**Kick-off: 12-ton workshop press**

Small garages and farm workshops ask us for a press to push bearings, bushes and gears on and off and to straighten bent parts. Most have no air line and no spare power socket. We will make a floor-standing hydraulic shop press, pumped by hand.

**What it must do**
- Press with 12 US tons (107 kN), the trade's size class. With the work in the middle of the bed, nothing may take a permanent set.
- Never be pumped beyond 125% of that.
- Take work up to 500 mm high, in an opening at least 400 mm wide.
- Press at least 120 mm without resetting.
- Need no more than 450 N on the handle at full load, and advance at least 1 mm per pump stroke.
- Go back to the top by itself when the pressure is let off.

**Where it lives**
- Footprint within 650 x 550 mm and height within 1,450 mm, handle removed.
- On a concrete floor, held by 1/2 inch anchors.
- In unheated, damp, oily rooms.
- Two people carry it in, so aim for 55 kg or less.
- It ships knocked down. The buyer puts it together with ordinary hand tools.

**Making it**
- 3,000 a year.
- Works cost of €180 or less, packed. Buyers compare prices first.
- We are a garage-equipment maker with a welding shop and a machine shop. We cannot fold plate thicker than 5 mm, and there is only one welding bay, so keep the welded assemblies small.

## Design

## What 107 kN does to the frame

The force runs in a closed loop: beam, posts, bed, work and back. The worst case is a load at mid-span. With supports 504 mm apart, the moment in beam and bed is 107,000 × 504 / 4 = 13.5 kN·m. Each post is pulled with 53.5 kN. The floor carries only weight and the pull on the handle.

## Where the jack goes

| Option | Verdict |
|---|---|
| Fixed cylinder, separate pump and hose | Two hydraulic bodies, a hose and couplings; too dear for €180 |
| Jack hung upside down from the beam | The air in its reservoir rises to the suction port in the base |
| Jack upright on a sliding bar, pushing against the beam | Chosen: one self-contained unit with its oil over the port |

The ram cannot rise, so the jack's body goes down and takes the bar and a 28 mm press pin with it. Two springs lift them again.

## A frame from stock channel

| Bed, two channels | Bending at rating | Verdict |
|---|---|---|
| Folded 5 mm plate, 80 x 43 | 360 MPa | Yields in S355 |
| Folded 5 mm plate, 100 x 43 | 264 MPa | Strong enough and 17% lighter, but every piece must be folded |
| Rolled No. 8, 80 x 43 | 277 MPa | Chosen: only sawn and drilled |

Cost decides this, and mass pays for it. The same section makes posts, bed and press bar.

The beam is two 90 x 43 x 6 channels, a size that GB/T 706 does not list, so its supply must be confirmed. Alone they would bear 264 MPa. A 10 mm saddle plate welded beneath brings mid-span to 210 MPa, and two ribs carry the saddle's push into the webs.

Beam and bed straddle the posts. Four M12 bolts hold the beam, each in double shear on its plain shank: 53,500 / 4 / 113 = 118 MPa. Only small assemblies are welded, so the press ships flat and no large piece blocks the welding bay.

## Reaching work of any height

The bed rests on two loose 20 mm pins, at seven levels 70 mm apart. A Tr 24 x 5 screw in the ram takes up another 60 mm without pumping. A 100 mm pitch would save holes but could leave a gap of nearly 100 mm above the work: pumping the last 40 would leave 100 of the 140 mm powered stroke, and 120 are wanted.

Each pin section carries 26.75 kN, or 85 MPa in shear. The pins are quenched and tempered because they also bend between post and bed.

## Hand force against speed

A 45 mm bore needs 107,000 / 1,590 = 67 MPa. The plunger moves 16 mm per stroke. It sits 20 mm from the fulcrum, and the middle of the grip 440 mm.

| Plunger | Hand force | Advance per stroke |
|---|---|---|
| 10 mm | 240 N | 0.8 mm |
| **12 mm** | **346 N** | **1.1 mm** |
| 14 mm | 471 N | 1.5 mm |

Only 12 mm meets both targets. Links carry the fulcrum, so the plunger runs straight.

## Holding and limiting the pressure

Three 6 mm balls serve as inlet, outlet and release valves. A fourth, of 3 mm, is the overload valve: 149 N on a 1.6 mm seat opens it at 149 / 2.01 = 74 MPa, 110% of rating. Its adjuster is screwed home on its collar, and shims between it and the spring set this load. With 1.5 mm left to go, the user could add 1.5 mm × 33 N/mm = 50 N and raise the opening to about 147%.

The cylinder's wall is 5 mm at the spanner flats, where the hoop stress is about 340 MPa. The extension screw bears 107,000 / 260 = 411 MPa at its 18.2 mm relief. Both are quenched and tempered alloy steel, which yields at 650 MPa or more in these sizes.

The piston seals with a nylon cup spread by an O-ring. At 140 mm the cup passes a 1 mm hole and the oil spills back to the reservoir. The hard stop is at 145 mm.

## Getting back up

Each spring has 43 coils of 3.5 mm wire, 30 mm across, at 1.85 N/mm. Fitted, it is stretched 41 mm. With 45 N of initial tension it pulls 121 N, so the pair pulls 242 N against an estimated 125 N of jack and bar. With stroke and screw both out, each pulls about 500 N, and the coils bear about 940 MPa.

## Pieces and processes

| Pieces | Material | Process and what it asks |
|---|---|---|
| Posts, bed channels, press bar, beam channels | S355 | Sawn, drilled in jigs; 1 mm of play on M12 bolts |
| Ribs, saddle plate, press plates, press pin | S355 | Sawn, laser cut or turned; plain shapes |
| Feet, spreader, tabs, locator ring, spring bars, guide forks, bed spacers | S235 | Sawn, cut or turned; forks bent at a radius of one thickness |
| Support pins | 42CrMo4 | Sawn, chamfered, zinc plated |
| Return and overload springs | Spring steel | Coiled to order |
| Jack base | Ductile iron | Sand cast, machined; draft, straight oilways plugged outside |
| Cylinder, ram, extension screw, pump barrel | 42CrMo4, bought tempered | Turned; bore honed, ram ground |
| Cap, piston, plunger | C45 | Turned; plunger hardened and ground |
| Piston cup, cylinder seal | PA6 | Turned from tube |
| Reservoir | DC01 | Tube, necked at the top; generous shoulder radius |
| Socket tube and yoke, links, handle | S355 | Sawn or laser cut; yoke bent in a simple die |
| Bail, its studs, link spacer | S235 | Cut and bent, turned, sawn |
| Valve screws, overload follower | 11SMnPb30 | Turned |
| Gaskets, filler plug, grip | NBR | Die cut or moulded |

Bought: fasteners, two floor anchors, balls, O-rings, a back-up ring, shim rings, clevis and spring pins, clips, strainer, gallery and blanking plugs, copper washer and forged M5 eye bolts. The eyes are closed rings, and their nuts level the bar.

## Order of assembly

1. Weld and coat beam, press bar, spreader, socket and reservoir.
2. Plug the jack base and fit its valves. Screw in cylinder and pump barrel.
3. Put in the ram with its screw, piston and seals, then gaskets, reservoir and cap.
4. Pin on plunger, links and socket. Fill, bleed and set the overload valve with shims, its adjuster screwed home.
5. Bolt feet and spreader together and drill the floor through the feet, as the posts would block the drill. Add the posts under the same bolts. Put in the support pins and bolt the bed round the posts.
6. Set the bar with its jack between the posts and bolt on the beam.
7. Hook on the springs, lay on the plates, anchor the feet and only then put in the handle.

## Check against the brief

| Target | Verdict |
|---|---|
| 107 kN | Met at 67 MPa |
| No permanent set | To be tested under proof load. The bed is nearest to yield of the pieces worked out that carry the pressing force: 277 of 355 MPa, and 305 when the overload valve opens |
| Limit of 125% | Met: the valve opens at 110% with its adjuster home, so no turning raises it; only added shims could. Setting takes longer, as the adjuster comes out for each change of shims |
| Opening 400 wide, work 500 high | Met: 460 between posts; 515 above the plates |
| 120 mm of travel | Met on work of 72 mm and more: 140 mm is powered, and where the gap above the work is widest, nearly 70 mm, the screw takes up 60 and pumping the other 10, which leaves 140 − (70 − 60) = 130. Work lower than 72 mm needs a mandrel on top, or the bar meets the plates first |
| 450 N; 1 mm per stroke | Met: 346 N before seal friction; 1.1 mm |
| Returns by itself | To be tested; the springs pull about twice the weight |
| 650 x 550 x 1,450 mm | Met: 560 x 500 x 1,290 |
| 1/2 inch anchors | Met: one 14 mm hole in each foot |
| Unheated, damp, oily rooms | To be tested, also with cold oil; frame coated, support pins zinc plated, oil-resistant rubber. Ram, extension screw and return springs are only blackened and need a better coating if they rust |
| 55 kg | Missed: about 64 kg, the price of stock channel. Question to the buyer: will two cartons of about 32 kg each do? If not, lighter sections have to be worked out, which the model below does not have. Until the answer is in, this stays open |
| Knocked down, hand tools | Met: spanners and a hex key; only the floor anchors need a masonry drill |
| €180 | Not costed; served by stock channel, one hydraulic unit and standard bought parts. The packed cost has to be worked out from quotes before release |
| 3,000 a year, one welding bay, folds up to 5 mm | Folds met: 4 mm at most. Welding not shown: five small assemblies per press make 15,000 a year, and the hours they take in the bay must be worked out |

Weak spots still to be dealt with:
- The springs need initial tension, reduced hooks and a wire grade that allows 940 MPa written on the order. Full-loop hooks would be overstressed with stroke and screw both out, and without initial tension the lift falls to about 1.2 times the weight.
- The press must be anchored. Loose, it is estimated to tip above about 7 tons when the raised handle is pulled. Two 1/2 inch floor anchors are therefore to be packed with every press; the model has only their holes yet.
- With the bed at its top level and the screw fully out, the press bar meets the plates after 143 of the 200 mm of travel, so the user must stop pumping there. In case nobody does, bar and plates have to be calculated for the 118 kN at which the overload valve opens; if they fail, the travel needs a stop.

design.py (build123d, millimetres) builds the pieces and their assembly, and ends with product, the parts list, where each made piece names the folder of its shop programs. Its other words: bodies: what moves as one, the first standing still; joins: how the copies of a body hold; joints: a tree, each at 0 in the pose drawn; holds_by: the pair that keeps a setting, or hand, or load; flexible: thin and springy; stops: copies that meet at the end of a range; loops: pins that close a linkage; followers: pushed along until they touch; springs: their two ends; order: each copy with the way it comes from, and how far; show: about six seconds of the product at work; comes_out: pulls right out; slack: loose by nature, but captive; yearly: how many are made in a year; spec: the ratings, loads, sizes and flows of such a product; lead: screwed in along its way. Part 1 of 2:

FILE: design.py
"""12-ton H-frame shop press: a bottle jack on a sprung bar pushes against the top beam."""
from math import asin, atan2, cos, degrees, hypot, radians, sin, sqrt, tan

from build123d import *


HEIGHT, SPAN, POST_X = 1290, 560, 230
CHANNEL = (80, 43, 7)  # GB/T 706 No. 8 for posts, bed and bar; this wall has its area and section modulus within 4%
BEAM = (90, 43, 6)
BEAM_Z, BEAM_GAP, BED_GAP = HEIGHT - BEAM[0], 82, 83  # both go over a coated post that is rolled 1.5 too wide
HOLE_X, TOP_BOLT_PITCH, BED_BOLT_X = 252, 38, 215
TOP_BOLTS = [HEIGHT - BEAM[0] / 2 + s * TOP_BOLT_PITCH / 2 for s in (-1, 1)]
LEVELS = [244 + 70 * i for i in range(7)]
PIN_D, PIN_L, PIN_HOLE = 20, 180, 21
PIN_Z = LEVELS[-1] - (PIN_HOLE - PIN_D) / 2
BED_Z = PIN_Z + PIN_D / 2
M12_HOLE, M10_HOLE, M8_HOLE, M5_HOLE = 13, 11, 9, 5.5
FOOT, FOOT_T, FOOT_L, FOOT_BOLT_Y, FOOT_BOLT_Z = 40, 3, 500, 17, 28
FOOT_ROOT, ANCHOR_HOLE = 5, 14  # the post ends above the angle's root radius; a 1/2 inch floor anchor stands inside it
POST_Z = FOOT_T + FOOT_ROOT
POST_L = HEIGHT - POST_Z
TAB, TAB_Z, SPREADER_Z = (70, 4, 32), 8, 13
TAB_X = POST_X - FOOT_T - TAB[1]
SPREADER = (60, 3, 2 * TAB_X)
SADDLE_PLATE, LOCATOR = (100, 10, 140), (50, 4, 13)
LOCATOR_BORE, LOCATOR_LEAD = LOCATOR[0] - 2 * LOCATOR[1], 3  # its coned mouth leads the saddle back in
RIB, RIB_X = (BEAM[0], 8, BEAM_GAP), 10
SPACER = (25, 5, BED_GAP)
PLATE, PLATE_X, PLATE_HOLE, PLATE_EDGE = (80, 25, 160), (-118, 89), 6, (12, 20)  # it hangs by this hole to be coated

# Press bar and springs
BAR_Z, BAR_L, STROKE = 965, 448, 145
FORK_T, FORK_H, FORK_L, FORK_GAP = 4, 40, 47, 83
PUNCH_D, PUNCH_L = 28, 84
SPRING_X, SPRING_D, SPRING_WIRE, HOOK_R = 170, 30, 3.5, 8.5
SPRING_BAR_D, SPRING_BAR_Z = 8, BEAM_Z + 6
HOOK_GAP = SPRING_BAR_D + 2
EYE_M, EYE_WIRE, EYE_R, EYE_THREAD = 5, 4, 7, 40  # M5: the eyes are thin, closed rings; their nuts level the bar and set the springs
EYE_Z, EYE_SHANK = BAR_Z + 14.5, EYE_R + 2 + EYE_THREAD
HOOK_LOW = EYE_Z + EYE_R - (EYE_WIRE + SPRING_WIRE) / 2
HOOK_HIGH = SPRING_BAR_Z + (SPRING_BAR_D + SPRING_WIRE) / 2
JACK_SCREWS = [(38, 15), (-38, -15)]

# Jack; heights from the underside of its base
BASE_W, BASE_T, BASE_D, BASE_H, PAD_H, GUSSET_H, DRAFT = 114, 8, 104, 40, 23, 27, 2
SHELL_D, SHELL_T, NECK_D, NECK_ANGLE, SHOULDER_R = 95, 2.5, 76, 40, 20
SEAT_Z, SEAT_D, FLANGE_Z, JACK_H = 35, 95.6, 192, BEAM_Z - SADDLE_PLATE[1] - BAR_Z
GASKET_T, GASKET_SET, LOW_GASKET, TOP_GASKET = 3, 2.4, (95, 86), (NECK_D, 68.2)  # squeezed 20% when the cap is home
SHELL_Z = SEAT_Z + GASKET_SET
SHELL_L = FLANGE_Z - GASKET_SET - SHELL_Z
BORE, CYLINDER_D, FINE, FLOOR_Z = 45, 56, 1.5, 21
CORE_D, RELIEF_D, RELIEF_W = CYLINDER_D - FINE, CYLINDER_D + 0.6, 4  # M56 x 1.5 and its relief
TUBE_D, CYLINDER_SEAT, CYLINDER_THREAD, PILOT, FOOT_PILOT = 57, 21, 15.5, (53.5, 5), 3
SEAL_RING, RECESS_D, RECESS_L = (PILOT[0], 34, 1.5), PILOT[0] + 0.1, 3.5  # the cylinder's pilot shuts the ring into its recess
FLATS_AF, FLATS_Z, FLATS_L, FLATS_R = 55, 40, 36, 8  # for the spanner that seats the cylinder
CYLINDER_Z, PISTON_H = FLOOR_Z + SEAL_RING[2], 23
RAM_Z = FLOOR_Z + PISTON_H
CYLINDER_L = RAM_Z + STROKE - CYLINDER_Z
PISTON_GROOVE, SPIGOT_D, SPIGOT_L, BUTTON_D = (33.5, 4.5, 11), 27, 18, 20  # grooves are (root, from, to)
CUP_BORE, CUP_H, CUP_HEEL, CUP_LIP = 37, 9, 3, 1.5
BEAD_D = 35.5
CUP_Z = PISTON_GROOVE[2] + CUP_HEEL - CUP_H
BYPASS_D, BYPASS_Z = 1, FLOOR_Z + CUP_Z + STROKE - 5  # oil spills past the cup 5 before the piston meets the cap
VENT_D, VENT_Z = 2, 186.5
GLAND_D, SADDLE_D, SADDLE_H = 40, 39, 20  # the cap goes on over the saddle
TOMMY_D, TOMMY_L, TOMMY_Z = 5, 7, 4  # four holes below the locator ring, to turn the screw by
RAM_D, RAM_L = GLAND_D - 0.1, JACK_H - SADDLE_H - RAM_Z
SCREW_D, SCREW_PITCH, FLANKS, THREAD_DEPTH, ROOT_W = 24, 5, 30, 2.75, 1.75  # Tr 24 x 5, ISO 2904
SCREW_ROOT, NUT_BORE = SCREW_D - 2 * THREAD_DEPTH, SCREW_D - SCREW_PITCH
NUT_ROOT = NUT_BORE + 2 * THREAD_DEPTH
EXTENSION, RAM_NUT, RAM_BORE, STOP_WASHER = 60, 30, 26, (25, 8.4, 1.5)
SCREW_L = RAM_NUT + EXTENSION
CAP_Z, CAP_H, CAP_AF, CAP_HEX, SKIRT_D = 175, 31, 60, 9, 68
CAP_ROOF, CAP_GROOVE = CYLINDER_Z + CYLINDER_L - CAP_Z, (46.1, 22.2, 27)
STUD_Z, STUD_D, STUD_L, STUD_HEAD = 166, 5, 3.5, (9, 3)
BAIL_T, BAIL_W, BAIL_GAP, BAIL_L, BAIL_R = 2, 14, 97, 85, 12
BAIL_HANG = degrees(atan2(BAIL_W / 2, BAIL_L) + asin(SHELL_D / 2 / hypot(BAIL_L, BAIL_W / 2)))
FILLER_Z, FILLER_D = 150, 8  # filled to this hole with 0.4 l of hydraulic oil

# Pump and handle
PUMP_X, BOSS_D, BOSS_H, PAD_X = 70, 28, 44, 88
SPLAY, TILT = 5, 2  # degrees that the handle points outward and upward
WELL_Z, WASHER = 28, (16, 12, 1.5)  # both ports lie inside the washer
BARREL_D, BARREL_AF, BARREL_HEX, BARREL_TOP, PUMP_BORE = 18, 19, 11, 83, 12
BARREL_Z, BARREL_FLOOR, BARREL_PORT = WELL_Z + WASHER[2], 3, 4  # its floor keeps the inlet ball in
BARREL_L = BARREL_TOP - BARREL_Z
PIVOT_D, PIVOT_HOLE, PIVOT_Z, ARM, PLUNGER_LIFT = 8, 8.2, 103, 20, 6
PLUNGER_D, PLUNGER_L, PLUNGER_TOP = PUMP_BORE - 0.05, PIVOT_Z - BARREL_Z - BARREL_FLOOR - PLUNGER_LIFT, 7
GROOVE_D, GROOVE_W, PLUNGER_BACKUP = 8.7, 2.7, 1  # for O-rings 8.5 x 2
PLUNGER_GROOVE = (GROOVE_D, 3 - PLUNGER_L, 3 - PLUNGER_L + GROOVE_W + PLUNGER_BACKUP)
LUG_Y, LUG_Z, LUG_T, LINK_W, LINK_T, LINK_GAP = 30, 22, 7, 18, 4, 7
KNEE = (ARM * cos(radians(TILT)), PIVOT_Z - ARM * sin(radians(TILT)))
LINK_L, LINK_LEAN = hypot(LUG_Y - KNEE[0], KNEE[1] - LUG_Z), degrees(atan2(LUG_Y - KNEE[0], KNEE[1] - LUG_Z))
LINK_SPACER = (12, 1.5, LINK_GAP - 0.5)
SOCKET, SOCKET_Z = (28, 3, 60), 25
YOKE_T, YOKE_GAP, YOKE_FRONT, YOKE_BACK, YOKE_LOW, YOKE_NOTCH = 3, 15.5, 10, 47, 10, 9
YOKE_W, YOKE_TOP = YOKE_GAP + 2 * YOKE_T, SOCKET_Z - sqrt(SOCKET[0] ** 2 - YOKE_GAP ** 2) / 2
HANDLE, SLOT_W, SLOT_L, CROSS_PIN = (21, 3.5, 500), 5, 8, (4, 26)
GRIP_D, GRIP_L, GRIP_END = 24, 100, 4
PUMP_RANGE = (-17.1, 32)  # from the plunger on the barrel's floor to the stop pin on the links
STOP_D, STOP_L, STOP_DROP = 6, 22, 3
RAISED = radians(TILT + PUMP_RANGE[1])
FOLD = RAISED + asin((LUG_Y - ARM * cos(RAISED)) / LINK_L)  # how far the links are then swung in the yoke
STOP_Y = ARM + ((LINK_W + STOP_D) / 2 + STOP_DROP * sin(FOLD)) / cos(FOLD)

# Valves; depths from the face of their boss
BALL, SEAT_HOLE, POCKET_D, INLET_L, OUTLET_L, GALLERY_D = 6, 4, 7, 4.5, 5.5, 7
SUCTION, DELIVERY = (3.25, 15.5), (-4.25, 7)  # galleries at (y, z)
INLET_Y, STRAINER_X, OUTLET_X = 2.25, 36.5, 15.5
RELEASE_AT, RELEASE_RISE, RELEASE_POCKET, STEM_L, STEM_PIN = (0, -64, 23.5), 12, 31, 12, 7.5
OVERLOAD_AT, OVERLOAD_POCKET, SMALL_BALL, SMALL_SEAT = (0, 61, 12), 44, 3, 1.6
VALVE_M, VALVE_PITCH, VALVE_BORE, VALVE_SEAL_L, VALVE_NECK = 10, 1, 12, 13, 8.4
VALVE_CORE, VALVE_TAP, VALVE_LEAD = VALVE_M - VALVE_PITCH, 27, 14  # the mouths are countersunk for the O-rings
VALVE_SPRING, OVERLOAD_LIFT, DIMPLE_D, FOLLOWER_H, FOLLOWER_L = (8.2, 1.6, 19), 0.5, 2.4, 3.5, 12  # only the spring holds the ball
KEY_AF, KEY_L, COLLAR_L, SHIM = 4, 4, 7.5, (8, 4, 1)  # the adjuster is screwed home on its collar; the shims set the spring
POINT = tan(radians(31))  # slope of a 118 degree drill point


def seated(depth, pocket, seat, ball):
    """Depth of a ball's centre on the edge of its seat, at the point of a drilled pocket."""
    return depth + (pocket - seat) / 2 * POINT - sqrt(ball ** 2 - seat ** 2) / 2


INLET_BALL, OUTLET_BALL = (seated(depth, POCKET_D, SEAT_HOLE, BALL) for depth in (INLET_L, OUTLET_L))
RELEASE_BALL = seated(RELEASE_POCKET, VALVE_CORE, SEAT_HOLE, BALL)
OVERLOAD_BALL = seated(OVERLOAD_POCKET, VALVE_CORE, SMALL_SEAT, SMALL_BALL)
FOLLOWER_AT = OVERLOAD_BALL - SMALL_BALL / sqrt(2) + DIMPLE_D / 2
SHIM_AT = FOLLOWER_AT - FOLLOWER_H - VALVE_SPRING[2]
ADJUSTER_AT = SHIM_AT - SHIM[2]
COLLAR_Z = ADJUSTER_AT - VALVE_SEAL_L - 0.55 * POINT  # the collar's edge bears on the drilled shoulder
ADJUSTER_L = COLLAR_Z + COLLAR_L
NOSE = BALL / 2 - RELEASE_BALL

# Turned outlines as (diameter, z), and their grooves
PUNCH = [(PUNCH_D - 2, 0), (PUNCH_D, 1), (PUNCH_D, PUNCH_L)]
SUPPORT_PIN = [(PIN_D - 3, 0), (PIN_D, 1.5), (PIN_D, PIN_L - 1.5), (PIN_D - 3, PIN_L)]
LOCATOR_IN = [(LOCATOR_BORE + 2 * LOCATOR_LEAD, 0), (LOCATOR_BORE, LOCATOR_LEAD), (LOCATOR_BORE, LOCATOR[2])]
CYLINDER = [(PILOT[0] - 0.6, 0), (PILOT[0], 0.3), (PILOT[0], FOOT_PILOT), (CYLINDER_D, FOOT_PILOT + 1.25), (CYLINDER_D, CYLINDER_SEAT),
            (TUBE_D, CYLINDER_SEAT + 1), (TUBE_D, CYLINDER_L - CYLINDER_SEAT - 1),
            (CYLINDER_D, CYLINDER_L - CYLINDER_SEAT), (CYLINDER_D, CYLINDER_L - PILOT[1] - 1.25), (PILOT[0], CYLINDER_L - PILOT[1]), (PILOT[0], CYLINDER_L)]
CYLINDER_IN = [(BORE, 0), (BORE, CYLINDER_L - 3), (BORE + 1.6, CYLINDER_L)]
RAM = [(RAM_D - 1, 0), (RAM_D, 0.5), (RAM_D, RAM_L - 3), (RAM_D - 2, RAM_L)]
RAM_IN = [(SPIGOT_D + 1.6, 0), (SPIGOT_D, 0.8), (SPIGOT_D, SPIGOT_L + 4), (RAM_BORE, SPIGOT_L + 4), (RAM_BORE, RAM_L - RAM_NUT),
          (NUT_BORE, RAM_L - RAM_NUT), (NUT_BORE, RAM_L)]
PISTON = [(BUTTON_D, 0), (BUTTON_D, 2), (BEAD_D - 2, 2), (BEAD_D, 3.5), (BEAD_D, PISTON_GROOVE[1]), (CUP_BORE - 0.1, PISTON_GROOVE[2]),
          (CUP_BORE - 0.1, CUP_Z + CUP_H), (BORE - 0.1, CUP_Z + CUP_H), (BORE - 0.1, PISTON_H - 0.5), (BORE - 1.1, PISTON_H),
          (SPIGOT_D + 0.07, PISTON_H), (SPIGOT_D + 0.07, PISTON_H + SPIGOT_L - 2), (SPIGOT_D - 1, PISTON_H + SPIGOT_L)]
CUP = [(BORE - 0.8, 0), (BORE, 0.6), (BORE, CUP_H)]
CUP_IN = [(BORE - 2 * CUP_LIP + 0.8, 0), (BORE - 2 * CUP_LIP, 1), (BORE - 2 * CUP_LIP, CUP_H - CUP_HEEL), (CUP_BORE, CUP_H - CUP_HEEL),
          (CUP_BORE, CUP_H - 0.5), (CUP_BORE + 1, CUP_H)]
SCREW_RELIEF = (SCREW_ROOT - 0.3, -8, 0)
SCREW = [(SCREW_RELIEF[0], -SCREW_L), (SCREW_D, 2 - SCREW_L), (SCREW_D, SCREW_RELIEF[1] - 2), SCREW_RELIEF[:2], (SCREW_RELIEF[0], 0),
         (SADDLE_D - 1, 0), (SADDLE_D, 0.5), (SADDLE_D, SADDLE_H - 1.5), (SADDLE_D - 3, SADDLE_H)]
CAP = [(SKIRT_D - 2, 0), (SKIRT_D, 1), (SKIRT_D, FLANGE_Z - CAP_Z), (NECK_D, FLANGE_Z - CAP_Z), (NECK_D, CAP_H - CAP_HEX - 2),
       (NECK_D - 4, CAP_H - CAP_HEX), (69, CAP_H - CAP_HEX), (69, CAP_H - 2), (CAP_AF + 2, CAP_H)]
CAP_IN = [(RELIEF_D, 0), (CORE_D, 1), (CORE_D, CAP_ROOF), (GLAND_D + 1, CAP_ROOF), (GLAND_D, CAP_ROOF + 0.5), (GLAND_D, CAP_H)]
CAP_RELIEF = (RELIEF_D, CAP_ROOF - 0.5 - RELIEF_W, CAP_ROOF - 0.5)
BASE_IN = [(RECESS_D, FLOOR_Z), (RECESS_D, FLOOR_Z + RECESS_L), (CORE_D, FLOOR_Z + RECESS_L + 0.5), (CORE_D, SEAT_Z - 1), (RELIEF_D, SEAT_Z),
           (SEAT_D, SEAT_Z), (SEAT_D, BASE_H)]
BASE_RELIEF = (RELIEF_D, FLOOR_Z + RECESS_L, FLOOR_Z + RECESS_L + 2 * FINE)
BARREL = [(WASHER[0], 0), (WASHER[0], 3), (BARREL_D, 4), (BARREL_D, BARREL_L - BARREL_HEX), (23, BARREL_L - BARREL_HEX + 1.4),
          (23, BARREL_L - 1.4), (BARREL_D, BARREL_L)]
BARREL_THREAD, BARREL_LEAD, BARREL_DRILL = (4, 17), PUMP_BORE + 1.7, PUMP_BORE - 0.25
BARREL_IN = [(BARREL_PORT, 0), (BARREL_PORT, BARREL_FLOOR), (BARREL_DRILL, BARREL_FLOOR), (BARREL_DRILL, BARREL_FLOOR + 0.5),
             (PUMP_BORE, BARREL_FLOOR + 0.5), (PUMP_BORE, BARREL_L - 1.5), (BARREL_LEAD, BARREL_L)]
PLUNGER = [(PLUNGER_D - 1, -PLUNGER_L), (PLUNGER_D, 1 - PLUNGER_L), (PLUNGER_D, PLUNGER_TOP - 1), (PLUNGER_D - 2, PLUNGER_TOP)]
RELEASE = [(4, NOSE), (5, NOSE + 0.5), (5, -25), (VALVE_NECK, -25), (VALVE_M, -24.2), (VALVE_M, -12), (VALVE_BORE - 1.1, -12),
           (VALVE_BORE - 0.1, -11.5), (VALVE_BORE - 0.1, STEM_L - 1), (VALVE_BORE - 2.1, STEM_L)]
RELEASE_GROOVES = [(VALVE_NECK, -15, -12), (GROOVE_D, -9, GROOVE_W - 9)]
ADJUSTER = [(VALVE_NECK, 0), (VALVE_M, 0.8), (VALVE_M, COLLAR_Z), (VALVE_BORE - 1.1, COLLAR_Z), (VALVE_BORE - 0.1, COLLAR_Z + 0.5), (VALVE_BORE - 0.1, ADJUSTER_L)]
ADJUSTER_GROOVES = [(VALVE_NECK, COLLAR_Z - 2, COLLAR_Z), (GROOVE_D, COLLAR_Z + 2, COLLAR_Z + 2 + GROOVE_W)]
FOLLOWER = [(5, 0), (5, 1.5), (7.8, 1.5), (7.8, FOLLOWER_H), (4.6, FOLLOWER_H), (4.6, FOLLOWER_L - 0.5), (3.6, FOLLOWER_L)]
STUD = [(STUD_D, 0), (STUD_D, STUD_L), (STUD_HEAD[0], STUD_L), (STUD_HEAD[0], STUD_L + 1.5), (STUD_D, STUD_L + STUD_HEAD[1])]
FILLER = [(FILLER_D - 1, -SHELL_T - 3), (FILLER_D + 1.6, -SHELL_T - 0.8), (FILLER_D + 1.6, -SHELL_T), (FILLER_D + 0.5, -SHELL_T),
          (FILLER_D + 0.5, 0), (14, 0), (14, 1.5), (12, 2.5)]
FILLER_IN = [(4, FILLER[0][1]), (3.6, 0)]
GRIP_IN = [(HANDLE[0] - 0.6, 0), (HANDLE[0] - 0.6, GRIP_L), (5, GRIP_L), (5, GRIP_L + GRIP_END)]

# Holes as (mouth, way in, drill, depth[, thread, thread depth])
DOWN, BACK, LEFT = (0, 0, -1), (0, 1, 0), (-1, 0, 0)
PUMP = Pos(PUMP_X, 0, 0) * Rot(0, 0, SPLAY)
RELEASE_WAY = (0, cos(radians(RELEASE_RISE)), -sin(radians(RELEASE_RISE)))
OVERLOAD_WAY = (0, -1, 0)
INLET_AT, OUTLET_AT = (PUMP_X, INLET_Y, WELL_Z), (OUTLET_X, DELIVERY[0], FLOOR_Z)
DRAIN_AT, RETURN_AT = (0, -13, FLOOR_Z), (0, -37.5, SEAT_Z)
MOUNT_HOLES = [((x, y, 0), (0, 0, 1), 6.8, 20, 8, 16) for x, y in JACK_SCREWS]
UPRIGHT_HOLES = [
    (INLET_AT, DOWN, POCKET_D, INLET_L), (OUTLET_AT, DOWN, POCKET_D, OUTLET_L),
    ((STRAINER_X, SUCTION[0], SEAT_Z), DOWN, 6, 6),
    (INLET_AT, DOWN, SEAT_HOLE, WELL_Z - SUCTION[1]), (OUTLET_AT, DOWN, SEAT_HOLE, FLOOR_Z - DELIVERY[1]),
    ((STRAINER_X, SUCTION[0], SEAT_Z), DOWN, SEAT_HOLE, SEAT_Z - SUCTION[1]),
    (DRAIN_AT, DOWN, 5, 12), ((0, 9, FLOOR_Z), DOWN, 5, 12),  # cylinder to release and overload seats
    ((PUMP_X, DELIVERY[0], WELL_Z), DOWN, 3, WELL_Z - DELIVERY[1]),
    (RETURN_AT, DOWN, SEAT_HOLE, 17), ((0, 34, SEAT_Z), DOWN, 3, SEAT_Z - OVERLOAD_AT[2])]  # both valves back to the reservoir
CROSS_HOLES = [
    ((PAD_X, *SUCTION), LEFT, GALLERY_D, PAD_X - STRAINER_X + 1, 8, 12), ((PAD_X, *DELIVERY), LEFT, GALLERY_D, PAD_X - OUTLET_X + 1, 8, 12),
    (RELEASE_AT, RELEASE_WAY, VALVE_BORE, VALVE_SEAL_L), (RELEASE_AT, RELEASE_WAY, VALVE_CORE, RELEASE_POCKET, VALVE_M, VALVE_TAP),
    (RELEASE_AT, RELEASE_WAY, SEAT_HOLE, 52),
    (OVERLOAD_AT, OVERLOAD_WAY, VALVE_BORE, VALVE_SEAL_L), (OVERLOAD_AT, OVERLOAD_WAY, VALVE_CORE, OVERLOAD_POCKET, VALVE_M, VALVE_TAP),
    ((0, OVERLOAD_AT[1] - OVERLOAD_POCKET, OVERLOAD_AT[2]), OVERLOAD_WAY, SMALL_SEAT, 8),  # stepped drill, its shank in the pocket
    (tuple((PUMP * Pos(LUG_T / 2, LUG_Y, LUG_Z)).position), (-cos(radians(SPLAY)), -sin(radians(SPLAY)), 0), PIVOT_HOLE, LUG_T + 1)]

SCREW_HOLES = [((0, 0, -SCREW_L), (0, 0, 1), 6.8, 16, 8, 13)]
TOMMY_HOLES = [(tuple((Rot(0, 0, a) * Pos(SADDLE_D / 2, 0, TOMMY_Z)).position), (-cos(radians(a)), -sin(radians(a)), 0), TOMMY_D, TOMMY_L)
               for a in range(45, 360, 90)]
WELL_THREAD = BOSS_H - WELL_Z - 3


def through(section, d, places):
    """Holes across both flanges of a channel, at (y, z)."""
    return [((section[0] / 2, y, z), LEFT, d, section[0] + 1) for y, z in places]


def web(wall, d, places):
    """Holes in the back of a section, at (x, z)."""
    return [((x, 0, z), BACK, d, wall + 1) for x, z in places]

POST_HOLES = (through(CHANNEL, PIN_HOLE, [(HOLE_X - POST_X, z - POST_Z) for z in LEVELS])
              + through(CHANNEL, M12_HOLE, [(HOLE_X - POST_X, z - POST_Z) for z in TOP_BOLTS])
              + web(CHANNEL[2], M10_HOLE, [(s * FOOT_BOLT_Y, FOOT_BOLT_Z - POST_Z) for s in (-1, 1)]))
BEAM_HOLES = web(BEAM[2], M12_HOLE, [(s * TOP_BOLT_PITCH / 2, SPAN / 2 + t * HOLE_X) for s in (-1, 1) for t in (-1, 1)])
BED_HOLES = web(CHANNEL[2], M12_HOLE, [(0, SPAN / 2 + s * BED_BOLT_X) for s in (-1, 1)])
BAR_HOLES = (web(CHANNEL[2], M5_HOLE, [(0, BAR_L / 2 + s * SPRING_X) for s in (-1, 1)])
             + web(CHANNEL[2], M8_HOLE, [(-y, BAR_L / 2 + x) for x, y in JACK_SCREWS]))
FOOT_HOLES = [*[((0, FOOT_BOLT_Z, FOOT_L / 2 + s * FOOT_BOLT_Y), (1, 0, 0), M10_HOLE, FOOT_T + 1) for s in (-1, 1)],
              *web(FOOT_T, ANCHOR_HOLE, [(HOLE_X - POST_X + FOOT_T, FOOT_L / 2)])]
PLATE_HOLES = [((PLATE[0] / 2 - PLATE_EDGE[0], -PLATE[1] / 2, PLATE[2] - PLATE_EDGE[1]), BACK, PLATE_HOLE, PLATE[1] + 1)]
TAB_HOLES = [((s * FOOT_BOLT_Y, -TAB[1] / 2, FOOT_BOLT_Z - TAB_Z), BACK, M10_HOLE, TAB[1] + 1) for s in (-1, 1)]
CYLINDER_HOLES = [((CYLINDER_D / 2, 0, z - CYLINDER_Z), LEFT, d, 7) for d, z in ((BYPASS_D, BYPASS_Z), (VENT_D, VENT_Z))]
CAP_HOLES = [((SKIRT_D / 2, 0, VENT_Z - CAP_Z), LEFT, VENT_D, 7)]
PLUNGER_HOLES = [((PUMP_BORE / 2, 0, 0), LEFT, PIVOT_HOLE, PUMP_BORE + 1)]
RELEASE_HOLES = [((0, -VALVE_BORE / 2, STEM_PIN), BACK, CROSS_PIN[0], VALVE_BORE + 1)]
SOCKET_HOLES = [((SOCKET[0] / 2, 0, SLOT_L - CROSS_PIN[0] / 2), LEFT, CROSS_PIN[0], SOCKET[0] + 1)]
YOKE_HOLES = [((YOKE_W / 2, y, z), LEFT, d, YOKE_W + 1) for y, z, d in ((0, 0, PIVOT_HOLE), (ARM, 0, PIVOT_HOLE), (STOP_Y, -STOP_DROP, STOP_D))]

UP, ON_Y = (Align.CENTER, Align.CENTER, Align.MIN), (Align.CENTER, Align.MIN)


def turned(outline, mode=Mode.ADD):
    with BuildSketch(Plane.XZ) as section:
        Polygon((0, outline[0][1]), *[(d / 2, z) for d, z in outline], (0, outline[-1][1]), align=None)
    revolve(section.sketch, Axis.Z, mode=mode)


def grooved(grooves):
    for root, low, high in grooves:
        with BuildSketch(Plane.XY.offset(low)) as ring:
            Circle(root)
            Circle(root / 2, mode=Mode.SUBTRACT)
        extrude(ring.sketch, high - low, mode=Mode.SUBTRACT)


def recessed(*recesses):
    for d, low, high in recesses:
        turned([(d, low), (d, high)], Mode.SUBTRACT)


def drilled(holes):
    for at, way, d, depth, *thread in holes:
        with Locations(Plane(Vector(at) - Vector(way), z_dir=way)):
            for size, length in [(d, depth)] + ([thread] if thread else []):
                Cylinder(size / 2, length + 1, align=UP, mode=Mode.SUBTRACT)
            with Locations((0, 0, depth + 1)):
                Cone(d / 2, 0, d / 2 * POINT, align=UP, mode=Mode.SUBTRACT)


def trapezoidal(root, crest, low, turns):
    """Cuts a right-hand thread; on +x, the middle of its groove starts at z = low."""
    mouth = crest / 2 + (crest - root) / 10
    half = ROOT_W / 2 + abs(mouth - root / 2) * tan(radians(FLANKS / 2))
    with BuildPart() as turn:
        with BuildLine():
            Helix(SCREW_PITCH, SCREW_PITCH, root / 2)
        with BuildSketch(Plane.XZ):
            Polygon((root / 2, -ROOT_W / 2), (mouth, -half), (mouth, half), (root / 2, ROOT_W / 2), align=None)
        sweep(is_frenet=True)
    for i in range(turns):
        add(Pos(0, 0, low + i * SCREW_PITCH) * turn.part, mode=Mode.SUBTRACT)


def channel(section, length, holes):
    w, h, wall = section
    with BuildPart() as p:
        with BuildSketch():
            Rectangle(w, h, align=ON_Y)
            with Locations((0, wall)):
                Rectangle(w - 2 * wall, h, align=ON_Y, mode=Mode.SUBTRACT)
        extrude(amount=length)
        drilled(holes)
    return p.part


def flat_bar(size, holes=()):
    with BuildPart() as p:
        Box(*size, align=UP)
        drilled(holes)
    return p.part


def tube(size, holes=()):
    d, wall, length = size
    with BuildPart() as p:
        Cylinder(d / 2, length, align=UP)
        Hole(d / 2 - wall)
        drilled(holes)
    return p.part


def ring(outside, inside, thickness):
    return tube((outside, (outside - inside) / 2, thickness))


def shaft(outline, grooves=(), holes=()):
    with BuildPart() as p:
        turned(outline)
        grooved(grooves)
        drilled(holes)
    return p.part


def bent_u(gap, legs, t, radius):
    """Section of a strip bent to a U; its inner floor lies on y = 0."""
    with BuildSketch() as s:
        with Locations((0, legs)):
            RectangleRounded(gap + 2 * t, 2 * (legs + t), radius + t)
            RectangleRounded(gap, 2 * legs, radius, mode=Mode.SUBTRACT)
            Rectangle(2 * gap, 2 * legs, align=ON_Y, mode=Mode.SUBTRACT)
    return s.sketch


def make_post():
    return channel(CHANNEL, POST_L, POST_HOLES)


def make_beam_channel():
    return channel(BEAM, SPAN, BEAM_HOLES)


def make_bed_channel():
    return channel(CHANNEL, SPAN, BED_HOLES)


def make_press_bar():
    return channel(CHANNEL, BAR_L, BAR_HOLES)


def make_foot():
    with BuildPart() as p:
        with BuildSketch():
            Rectangle(FOOT, FOOT_T, align=Align.MIN)
            Rectangle(FOOT_T, FOOT, align=Align.MIN)
        extrude(amount=FOOT_L)
        drilled(FOOT_HOLES)
    return p.part


def make_spreader():
    return flat_bar(SPREADER)


def make_spreader_tab():
    return flat_bar(TAB, TAB_HOLES)


def make_beam_rib():
    return flat_bar(RIB)


def make_saddle_plate():
    return flat_bar(SADDLE_PLATE)


def make_press_plate():
    return flat_bar(PLATE, PLATE_HOLES)


def make_locator_ring():
    with BuildPart() as p:
        Cylinder(LOCATOR[0] / 2, LOCATOR[2], align=UP)
        turned(LOCATOR_IN, Mode.SUBTRACT)
    return p.part


def make_bed_spacer():
    return tube(SPACER)


def make_spring_bar():
    return shaft([(SPRING_BAR_D, 0), (SPRING_BAR_D, BEAM_GAP)])


def make_support_pin():
    return shaft(SUPPORT_PIN)


def make_press_pin():
    return shaft(PUNCH)


def make_guide_fork():
    with BuildPart() as p:
        extrude(bent_u(FORK_GAP, FORK_L - FORK_T, FORK_T, FORK_T), FORK_H)
    return p.part


def make_return_spring():
    length, wrap = HOOK_HIGH - HOOK_LOW, 180 - degrees(asin(HOOK_GAP / HOOK_R - 1))
    with BuildPart() as hook:
        with BuildLine(Plane.XZ):
            bend = CenterArc((0, HOOK_R), HOOK_R, -wrap, wrap)
            Line(bend @ 1, (HOOK_R, 2 * HOOK_R + 1))
        with BuildSketch(Plane.XY.offset(HOOK_R)):
            with Locations((HOOK_R, 0)):
                Circle(SPRING_WIRE / 2 - 0.1)
        sweep()
        split(bisect_by=Plane.XY)
        add(Pos(0, 0, 2 * HOOK_R) * ring(SPRING_D, 2 * HOOK_R - SPRING_WIRE, SPRING_WIRE))  # the end turn winds in to the hook's radius
    with BuildPart() as p:
        add(Pos(0, 0, 2 * HOOK_R) * tube((SPRING_D, SPRING_WIRE, length - 4 * HOOK_R)))
        add([hook.part, mirror(hook.part, Plane.XY.offset(length / 2), mode=Mode.PRIVATE)])
    return p.part


def base_casting(boss_stock=0):
    """The jack's base as it is cast; each feature is blended into the ones before."""
    slope, boss_h = tan(radians(DRAFT)), BOSS_H + boss_stock
    with BuildPart() as arch:  # boss of the release screw
        with BuildSketch(Plane(RELEASE_AT, (1, 0, 0), -Vector(RELEASE_WAY))) as face:
            Polygon((-15, -30), (15, -30), (13, 13), (-13, 13), align=None)
            fillet(face.vertices().group_by(Axis.Y)[-1], 12)
        extrude(amount=-22)
        split(bisect_by=Plane.XY)
    with BuildPart() as gusset:
        with BuildSketch(Plane.XY.offset(2)):
            with Locations((BASE_D / 2 + 6, 0)):
                Rectangle(28, 6)
        extrude(amount=BASE_H, taper=DRAFT)
        split(bisect_by=Plane((BASE_D / 2, 0, GUSSET_H), z_dir=(-1, 0, -0.9)))
    with BuildPart() as p:
        with BuildSketch() as tower:  # reservoir ring and the bridge to the pump
            Circle(BASE_D / 2 + BASE_H * slope)
            Rectangle(PUMP_X, 22, align=(Align.MIN, Align.CENTER))
            fillet(tower.vertices().filter_by_position(Axis.X, 40, 60), 3)
        extrude(amount=BASE_H, taper=DRAFT)
        fillet(p.faces().sort_by(Axis.Z)[-1].edges(), 1.5)
        with Locations((PUMP_X, 0)):
            Cone(BOSS_D / 2 + BOSS_H * slope, BOSS_D / 2 - boss_stock * slope, boss_h, align=UP)
        fillet(p.edges(Select.NEW), 2)
        for centre, size in (((PAD_X - 9, 0), (18, 24)), ((0, OVERLOAD_AT[1] - 12), (26, 24.8))):  # pads of the plugs and the overload valve
            with BuildSketch():
                with Locations(centre):
                    RectangleRounded(*size, 3)
            extrude(amount=PAD_H, taper=DRAFT)
            fillet(p.edges(Select.NEW), 2)
        add(arch.part)
        fillet(p.edges(Select.NEW), 3)
        with BuildSketch(Plane(PUMP)):  # lug of the links
            with Locations((0, 8)):
                RectangleRounded(LUG_T, LUG_Y + 3, 2, align=ON_Y)
        extrude(amount=LUG_Z + 11, taper=1.5)
        fillet(p.edges(Select.NEW), 2)
        with BuildSketch() as foot:
            Rectangle(BASE_W, BASE_W)
            with Locations((0, -22)):
                Rectangle(PAD_X - 6, 66, align=Align.MIN)
            fillet(foot.vertices(), 6)
        extrude(amount=BASE_T, taper=DRAFT)
        fillet(p.edges(Select.NEW), 1.5)
        with PolarLocations(0, 4, 45):
            add(gusset.part)
        fillet(p.edges(Select.NEW), 2)
    return p.part


def make_jack_base():
    with BuildPart() as p:
        add(base_casting())
        turned(BASE_IN, Mode.SUBTRACT)
        recessed(BASE_RELIEF, (CYLINDER_D, BASE_RELIEF[2], SEAT_Z))
        with Locations((PUMP_X, 0, BOSS_H)):
            CounterBoreHole((BARREL_D - FINE) / 2, BARREL_D / 2, WELL_THREAD, BOSS_H - WELL_Z)
        drilled(MOUNT_HOLES + UPRIGHT_HOLES + CROSS_HOLES)
        with Locations(Plane(RELEASE_AT, z_dir=RELEASE_WAY), Plane(OVERLOAD_AT, z_dir=OVERLOAD_WAY)):
            with Locations((0, 0, -1)):
                Cone(VALVE_LEAD / 2 + 1, VALVE_BORE / 2 - 1, 3, align=UP, mode=Mode.SUBTRACT)
    return p.part


def make_cylinder():
    with BuildPart() as p:
        turned(CYLINDER)
        turned(CYLINDER_IN, Mode.SUBTRACT)
        drilled(CYLINDER_HOLES)
        with BuildSketch(Plane.XZ):
            with Locations(*[(s * (FLATS_AF / 2 + FLATS_R), FLATS_Z) for s in (-1, 1)]):
                SlotOverall(FLATS_L, 2 * FLATS_R, rotation=90)
        extrude(amount=TUBE_D, both=True, mode=Mode.SUBTRACT)
    return p.part


def make_cylinder_seal():
    return ring(*SEAL_RING)


def make_ram():
    with BuildPart() as p:
        turned(RAM)
        turned(RAM_IN, Mode.SUBTRACT)
        trapezoidal(NUT_ROOT, NUT_BORE, RAM_L - RAM_NUT - SCREW_PITCH / 2, RAM_NUT // SCREW_PITCH + 1)
    return p.part


def make_piston():
    return shaft(PISTON, [PISTON_GROOVE])


def make_piston_cup():
    with BuildPart() as p:
        turned(CUP)
        turned(CUP_IN, Mode.SUBTRACT)
    return p.part


def make_extension_screw():
    with BuildPart() as p:
        turned(SCREW)
        trapezoidal(SCREW_ROOT, SCREW_D, -SCREW_L - SCREW_PITCH, SCREW_L // SCREW_PITCH)
        drilled(SCREW_HOLES + TOMMY_HOLES)
    return p.part


def make_cap():
    with BuildPart() as p:
        turned(CAP)
        with BuildSketch(Plane.XY.offset(CAP_H - CAP_HEX)):
            Circle(NECK_D / 2)
            RegularPolygon(CAP_AF / 2, 6, major_radius=False, mode=Mode.SUBTRACT)
        extrude(amount=CAP_HEX, mode=Mode.SUBTRACT)
        turned(CAP_IN, Mode.SUBTRACT)
        recessed(CAP_RELIEF, CAP_GROOVE, (CYLINDER_D, 0, CAP_RELIEF[1]))
        drilled(CAP_HOLES)
    return p.part


def shell_form(inset, low, high):
    """The solid within the reservoir's outer skin, less `inset`: a tube that is necked at its top."""
    slope = tan(radians(NECK_ANGLE))
    r, neck = SHELL_D / 2 - inset, NECK_D / 2 - inset / cos(radians(NECK_ANGLE)) - (high - SHELL_L) * slope
    with BuildPart() as p:
        with BuildSketch(Plane.XZ) as s:
            Polygon((0, low), (r, low), (r, high - (r - neck) / slope), (neck, high), (0, high), align=None)
            fillet(s.vertices().group_by(Axis.X)[-1].sort_by(Axis.Y)[-1], SHOULDER_R - inset)
        revolve(axis=Axis.Z)
    return p.part


def make_reservoir():
    with BuildPart() as p:
        add(shell_form(0, 0, SHELL_L))
        add(shell_form(SHELL_T, 0, SHELL_L), mode=Mode.SUBTRACT)
        drilled([((0, SHELL_D / 2, FILLER_Z - SHELL_Z), (0, -1, 0), FILLER_D, SHELL_T + 1)])
    return p.part


def make_lower_gasket():
    return ring(*LOW_GASKET, GASKET_T)


def make_upper_gasket():
    return ring(*TOP_GASKET, GASKET_T)


def make_filler_plug():
    with BuildPart() as p:
        turned(FILLER)
        turned(FILLER_IN, Mode.SUBTRACT)
    return p.part


def make_bail_stud():
    return shaft(STUD)


def make_bail():
    with BuildPart() as p:
        with BuildSketch(Plane.XZ.offset(-BAIL_W / 2)):
            with Locations((0, -BAIL_L)):
                add(bent_u(BAIL_GAP, BAIL_L + BAIL_W / 2, BAIL_T, BAIL_R))
        extrude(amount=BAIL_W)
        fillet(p.edges().filter_by(Axis.X).group_by(Axis.Z)[-1], BAIL_W / 2 - 0.5)
        with Locations(Plane.YZ):
            Hole(M5_HOLE / 2)
    return p.part

def make_pump_barrel():
    with BuildPart() as p:
        with BuildSketch():
            RegularPolygon(BARREL_AF / 2, 6, major_radius=False)
        extrude(amount=BARREL_L)
        turned(BARREL, Mode.INTERSECT)
        turned(BARREL_IN, Mode.SUBTRACT)
    return p.part


def make_plunger():
    return shaft(PLUNGER, [PLUNGER_GROOVE], PLUNGER_HOLES)


def make_socket_tube():
    return tube(SOCKET, SOCKET_HOLES)


def make_socket_yoke():
    with BuildPart() as p:
        with BuildSketch(Plane.XY.offset(-YOKE_LOW)):
            with Locations((0, -YOKE_FRONT)):
                add(bent_u(YOKE_GAP, YOKE_FRONT + YOKE_BACK, YOKE_T, YOKE_T))
        extrude(amount=YOKE_LOW + YOKE_TOP)
        with Locations((0, YOKE_T + 2 - YOKE_FRONT, YOKE_NOTCH)):  # room for the tube over the bends
            Box(SOCKET[0], YOKE_FRONT, YOKE_TOP, align=(Align.CENTER, Align.MAX, Align.MIN), mode=Mode.SUBTRACT)
        fillet(p.edges().filter_by(Axis.X).group_by(Axis.Y)[-1].group_by(Axis.Z)[0], YOKE_LOW - 1)
        drilled(YOKE_HOLES)
    return p.part


def make_link():
    with BuildPart() as p:
        with BuildSketch():
            with Locations((0, LINK_L / 2)):
                SlotCenterToCenter(LINK_L, LINK_W, rotation=90)
            with Locations((0, 0), (0, LINK_L)):
                Circle(PIVOT_HOLE / 2, mode=Mode.SUBTRACT)
        extrude(amount=LINK_T)
    return p.part


def make_link_spacer():
    return tube(LINK_SPACER)


def make_handle():
    with BuildPart() as p:
        add(tube(HANDLE))
        with BuildSketch(Plane.YZ):  # slots for the cross pins of socket and release screw
            SlotOverall(2 * SLOT_L, SLOT_W, rotation=90)
        extrude(amount=HANDLE[0], both=True, mode=Mode.SUBTRACT)
    return p.part


def make_grip():
    with BuildPart() as p:
        turned([(GRIP_D + 1, 0), (GRIP_D + 1, 5), (GRIP_D, 7), (GRIP_D, GRIP_L + GRIP_END)])
        fillet(p.edges().group_by(Axis.Z)[-1], 6)
        turned(GRIP_IN, Mode.SUBTRACT)
    return p.part


def make_release_screw():
    return shaft(RELEASE, RELEASE_GROOVES, RELEASE_HOLES)


def make_overload_screw():
    with BuildPart() as p:
        add(shaft(ADJUSTER, ADJUSTER_GROOVES, [((0, 0, ADJUSTER_L), DOWN, KEY_AF, KEY_L + 2)]))
        with BuildSketch(Plane.XY.offset(ADJUSTER_L)):
            RegularPolygon(KEY_AF / 2, 6, major_radius=False)
        extrude(amount=-KEY_L, mode=Mode.SUBTRACT)
    return p.part


def make_overload_follower():
    with BuildPart() as p:
        turned(FOLLOWER)
        Cone(DIMPLE_D / 2, 0, DIMPLE_D / 2, align=UP, mode=Mode.SUBTRACT)
    return p.part


def make_overload_spring():
    return tube(VALVE_SPRING)


# Bought parts
def hexagon(af, height, bore=0):
    with BuildPart() as p:
        with BuildSketch():
            RegularPolygon(af / 2, 6, major_radius=False)
        extrude(amount=height)
        turned([(af, 0), (1.2 * af, 0.06 * af), (1.2 * af, height - 0.06 * af), (af, height)], Mode.INTERSECT)
        if bore:
            Hole(bore / 2)
    return p.part


def bolt(d, length, af, head):
    with BuildPart() as p:
        add(hexagon(af, head))
        turned([(d - 1.2, -length), (d, 0.6 - length), (d, 0)])
    return p.part


def socket_screw(outline, key):
    with BuildPart() as p:
        turned(outline)
        with BuildSketch(Plane.XY.offset(outline[-1][1])):
            RegularPolygon(key / 2, 6, major_radius=False)
        extrude(amount=-0.7 * key, mode=Mode.SUBTRACT)
    return p.part


def cap_screw(length):
    """ISO 4762 M8."""
    return socket_screw([(8, -length), (8, 0), (13, 0), (13, 8)], 6)


def o_ring(bore, cord):
    return Torus((bore + cord) / 2, cord / 2)


def clevis_pin(length):
    """ISO 2341 B, with the hole for its clip 3.5 from the tip."""
    return shaft([(PIVOT_D - 2, -length), (PIVOT_D, 1 - length), (PIVOT_D, 0), (14, 0), (14, 2), (12, 3)],
                 holes=[((PIVOT_D / 2, 0, 3.5 - length), LEFT, 2, PIVOT_D + 1)])


def eye_bolt():
    with BuildPart() as p:
        Torus(EYE_R, EYE_WIRE / 2, rotation=(0, 90, 0))
        turned([(EYE_M, -EYE_SHANK), (EYE_M, EYE_THREAD - EYE_SHANK), (EYE_WIRE - 1, -EYE_R)])
    return p.part


def split_ring(outside, inside, thickness):
    return ring(outside, inside, thickness) - Pos(outside / 2, 0) * Box(outside, 0.3, 3 * thickness)


def r_clip():
    with BuildPart() as p:
        with BuildLine():
            FilletPolyline((-11, 0), (11, 0), (11, 5), (7.5, 5), (5, 2.9), (2, 4.8), (-2, 4.8), (-5, 2.9), (-9, 5), radius=1.5)
        with BuildSketch(Plane.YZ.offset(-11)):
            Circle(0.8)
        sweep()
    return p.part


def strainer():
    with BuildPart() as p:
        Cylinder(3.1, 22, align=UP)
        recessed((4.4, 0, 21))
        with Locations((0, 0, 14)):  # windows
            Box(7, 3, 12, mode=Mode.SUBTRACT)
    return p.part


def thread(male, d, pitch, low, high, x=0):
    return {"male": male, "d": d, "pitch": pitch, "from": [x, 0, low], "to": [x, 0, high]}


def valve_thread(at, way):
    return {"male": False, "d": VALVE_M, "pitch": VALVE_PITCH, "from": Vector(at) + Vector(way) * VALVE_SEAL_L, "to": Vector(at) + Vector(way) * VALVE_TAP}


def along_x(x, y, z):
    """A piece's z along +x, its y downward."""
    return Location(Plane((x, y, z), (0, -1, 0), (1, 0, 0)))


def along_y(x, y, z):
    """A piece's z along -y, its y upward."""
    return Pos(x, y, z) * Rot(90, 0, 0)


SIDES = [Rot(0, 0, 180), Rot(0, 0, 0)]  # left and right, or front and back
JACK = Pos(0, 0, BAR_Z)
SCREW_END = JACK * Pos(0, 0, RAM_Z + RAM_L - SCREW_L) * Rot(180, 0, 0)
LEVER = JACK * PUMP * Pos(0, 0, PIVOT_Z) * Rot(-TILT, 0, 0)
LINKS = JACK * PUMP * Pos(0, LUG_Y, LUG_Z) * Rot(LINK_LEAN, 0, 0)
SLEEVE = LEVER * along_y(0, SOCKET[2] / 2, SOCKET_Z)
RELEASE_PORT = JACK * Location(Plane(RELEASE_AT, (1, 0, 0), -Vector(RELEASE_WAY)))
OVERLOAD_PORT = JACK * Location(Plane(OVERLOAD_AT, (1, 0, 0), -Vector(OVERLOAD_WAY)))
PIVOTS = [*[LEVER * Pos(YOKE_W / 2, y, 0) * Rot(0, 90, 0) for y in (0, ARM)], LINKS * Pos(LINK_GAP / 2 + LINK_T, 0, 0) * Rot(0, 90, 0)]
PIN_LENGTHS = (28, 28, 22)
TOP_HOLES = [(s * HOLE_X, z) for s in (-1, 1) for z in TOP_BOLTS]
BED_MID, BED_FACE, BEAM_FACE = BED_Z + CHANNEL[0] / 2, BED_GAP / 2 + CHANNEL[2], BEAM_GAP / 2 + BEAM[2]

if __name__ == "__main__":
    m12_nut, small_ring, ball = hexagon(18, 10.8, 12), o_ring(8.5, 2), Sphere(BALL / 2)
    spring_pin, lock_nut = ring(CROSS_PIN[0], 2.4, CROSS_PIN[1]), m12_nut + Pos(0, 0, 10.8) * ring(16, 12, 3.6)
    assembly = Compound(children=[
        *[s * Pos(POST_X, 0, POST_Z) * Rot(0, 0, -90) * make_post() for s in SIDES],  # Post
        *[s * along_y(POST_X - FOOT_T, FOOT_L / 2, 0) * make_foot() for s in SIDES],  # Foot
        along_x(-TAB_X, 0, SPREADER_Z + SPREADER[1] / 2) * make_spreader(),  # Spreader-1
        *[s * Pos(TAB_X + TAB[1] / 2, 0, TAB_Z) * Rot(0, 0, 90) * make_spreader_tab() for s in SIDES],  # Spreader tab
        *[s * along_x(POST_X + CHANNEL[2], y, FOOT_BOLT_Z) * bolt(10, 25, 16, 6.4) for s in SIDES for y in (-FOOT_BOLT_Y, FOOT_BOLT_Y)],  # Foot bolt
        *[s * along_x(TAB_X - 8.4, y, FOOT_BOLT_Z) * hexagon(16, 8.4, 10) for s in SIDES for y in (-FOOT_BOLT_Y, FOOT_BOLT_Y)],  # Foot nut
        *[s * Pos(-SPAN / 2, BEAM_GAP / 2, BEAM_Z + BEAM[0] / 2) * Rot(0, 90, 0) * make_beam_channel() for s in SIDES],  # Beam channel
        *[s * along_y(RIB_X, BEAM_GAP / 2, BEAM_Z + RIB[0] / 2) * Rot(0, 0, 90) * make_beam_rib() for s in SIDES],  # Beam rib
        *[s * along_y(SPRING_X, BEAM_GAP / 2, SPRING_BAR_Z) * make_spring_bar() for s in SIDES],  # Spring bar
        along_x(-SADDLE_PLATE[2] / 2, 0, BEAM_Z - SADDLE_PLATE[1] / 2) * make_saddle_plate(),  # Saddle plate-1
        JACK * Pos(0, 0, JACK_H - LOCATOR[2]) * make_locator_ring(),  # Locator ring-1
        *[along_y(x, -BEAM_FACE, z) * bolt(12, 120, 18, 7.5) for x, z in TOP_HOLES],  # Top bolt
        *[Pos(x, BEAM_FACE, z) * Rot(-90, 0, 0) * lock_nut for x, z in TOP_HOLES],  # Top nut
        *[along_y(s * HOLE_X, PIN_L / 2, PIN_Z) * make_support_pin() for s in (-1, 1)],  # Support pin
        *[s * Pos(-SPAN / 2, BED_GAP / 2, BED_MID) * Rot(0, 90, 0) * make_bed_channel() for s in SIDES],  # Bed channel
        *[along_y(s * BED_BOLT_X, BED_GAP / 2, BED_MID) * make_bed_spacer() for s in (-1, 1)],  # Bed spacer
        *[along_y(s * BED_BOLT_X, -BED_FACE, BED_MID) * bolt(12, 120, 18, 7.5) for s in (-1, 1)],  # Bed bolt
        *[along_y(s * BED_BOLT_X, BED_FACE + 2.5, BED_MID) * ring(24, 13, 2.5) for s in (-1, 1)],  # Bed washer
        *[along_y(s * BED_BOLT_X, BED_FACE + 13.3, BED_MID) * m12_nut for s in (-1, 1)],  # Bed nut
        *[along_y(x, PLATE[2] / 2, BED_Z + CHANNEL[0] + PLATE[1] / 2) * make_press_plate() for x in PLATE_X],  # Press plate
        along_x(-BAR_L / 2, 0, BAR_Z) * make_press_bar(),  # Press bar-1
        *[s * Pos(BAR_L / 2 + FORK_T, 0, BAR_Z - FORK_H) * Rot(0, 0, -90) * make_guide_fork() for s in SIDES],  # Guide fork
        Pos(0, 0, BAR_Z - CHANNEL[2] - PUNCH_L) * make_press_pin(),  # Press pin-1
        *[s * Pos(SPRING_X, 0, EYE_Z) * eye_bolt() for s in SIDES],  # Eye bolt
        *[s * Pos(SPRING_X, 0, BAR_Z) * hexagon(8, 2.5, EYE_M) for s in SIDES],  # Eye lock nut
        *[s * Pos(SPRING_X, 0, BAR_Z - CHANNEL[2] - 4.7) * hexagon(8, 4.7, EYE_M) for s in SIDES],  # Eye nut
        *[s * Pos(SPRING_X, 0, HOOK_LOW) * make_return_spring() for s in SIDES],  # Return spring
        *[Pos(x, y, BAR_Z - CHANNEL[2]) * Rot(180, 0, 0) * cap_screw(20) for x, y in JACK_SCREWS],  # Jack screw
        JACK * make_jack_base(),  # Jack base-1
        *[JACK * along_x(PAD_X - 1, y, z) * socket_screw([(8, -8), (8, 0)], 4) for y, z in (SUCTION, DELIVERY)],  # Gallery plug
        *[JACK * Pos(at) * Pos(0, 0, -depth) * ball for at, depth in ((INLET_AT, INLET_BALL), (OUTLET_AT, OUTLET_BALL))],  # Valve ball
        RELEASE_PORT * Pos(0, 0, -RELEASE_BALL) * ball,  # Valve ball-3
        RELEASE_PORT * make_release_screw(),  # Release screw-1
        RELEASE_PORT * along_y(0, CROSS_PIN[1] / 2, STEM_PIN) * spring_pin,  # Cross pin-1
        RELEASE_PORT * Pos(0, 0, RELEASE_GROOVES[1][1] + GROOVE_W / 2) * small_ring,  # Valve O-ring-1
        OVERLOAD_PORT * Pos(0, 0, -OVERLOAD_BALL) * Sphere(SMALL_BALL / 2),  # Overload ball-1
        OVERLOAD_PORT * Pos(0, 0, -FOLLOWER_AT) * make_overload_follower(),  # Overload follower-1
        OVERLOAD_PORT * Pos(0, 0, FOLLOWER_H - FOLLOWER_AT) * make_overload_spring(),  # Overload spring-1
        OVERLOAD_PORT * Pos(0, 0, -SHIM_AT) * ring(*SHIM),  # Overload shim-1
        OVERLOAD_PORT * Pos(0, 0, -ADJUSTER_AT) * make_overload_screw(),  # Overload screw-1
        OVERLOAD_PORT * Pos(0, 0, ADJUSTER_GROOVES[1][1] + GROOVE_W / 2 - ADJUSTER_AT) * small_ring,  # Valve O-ring-2
        OVERLOAD_PORT * shaft([(VALVE_BORE + 0.2, -3.2), (VALVE_BORE + 0.2, 0.3), (15, 0.3), (15, 2)]),  # Overload cap-1
        JACK * Pos(STRAINER_X, SUCTION[0], SEAT_Z - 6) * strainer(),  # Strainer-1
        JACK * Pos(0, 0, FLOOR_Z) * make_cylinder_seal(),  # Cylinder seal-1
        JACK * Pos(0, 0, CYLINDER_Z) * make_cylinder(),  # Cylinder-1
        JACK * Pos(0, 0, FLOOR_Z) * make_piston(),  # Piston-1
        JACK * Pos(0, 0, FLOOR_Z + PISTON_GROOVE[2] - 2.5) * o_ring(33, 5),  # Piston O-ring-1
        JACK * Pos(0, 0, FLOOR_Z + CUP_Z) * make_piston_cup(),  # Piston cup-1
        JACK * Pos(0, 0, RAM_Z) * make_ram(),  # Ram-1
        JACK * Pos(0, 0, RAM_Z + RAM_L) * make_extension_screw(),  # Extension screw-1
        SCREW_END * ring(*STOP_WASHER),  # Stop washer-1
        SCREW_END * Pos(0, 0, STOP_WASHER[2]) * cap_screw(12),  # Stop screw-1
        JACK * Pos(0, 0, SEAT_Z) * make_lower_gasket(),  # Lower gasket-1
        JACK * Pos(0, 0, SHELL_Z) * make_reservoir(),  # Reservoir-1
        JACK * Pos(0, 0, FLANGE_Z - GASKET_T) * make_upper_gasket(),  # Upper gasket-1
        JACK * Pos(0, 0, CAP_Z) * make_cap(),  # Cap-1
        JACK * Pos(0, 0, CAP_Z + (CAP_GROOVE[1] + CAP_GROOVE[2]) / 2) * o_ring(40, 3.5),  # Cap O-ring-1
        JACK * Pos(0, SHELL_D / 2, FILLER_Z) * Rot(-90, 0, 0) * make_filler_plug(),  # Filler plug-1
        *[JACK * s * along_x(SHELL_D / 2, 0, STUD_Z) * make_bail_stud() for s in SIDES],  # Bail stud
        JACK * Pos(0, 0, STUD_Z) * Rot(BAIL_HANG, 0, 0) * make_bail(),  # Bail-1
        JACK * PUMP * Pos(0, 0, WELL_Z) * ring(*WASHER),  # Copper washer-1
        JACK * PUMP * Pos(0, 0, BARREL_Z) * make_pump_barrel(),  # Pump barrel-1
        JACK * PUMP * Pos(0, 0, PIVOT_Z) * make_plunger(),  # Plunger-1
        JACK * PUMP * Pos(0, 0, PIVOT_Z + PLUNGER_GROOVE[1] + GROOVE_W / 2) * small_ring,  # Plunger O-ring-1
        JACK * PUMP * Pos(0, 0, PIVOT_Z + PLUNGER_GROOVE[1] + GROOVE_W) * split_ring(PUMP_BORE - 0.04, GROOVE_D, PLUNGER_BACKUP),  # Plunger back-up ring-1
        LEVER * make_socket_yoke(),  # Socket yoke-1
        SLEEVE * make_socket_tube(),  # Socket tube-1
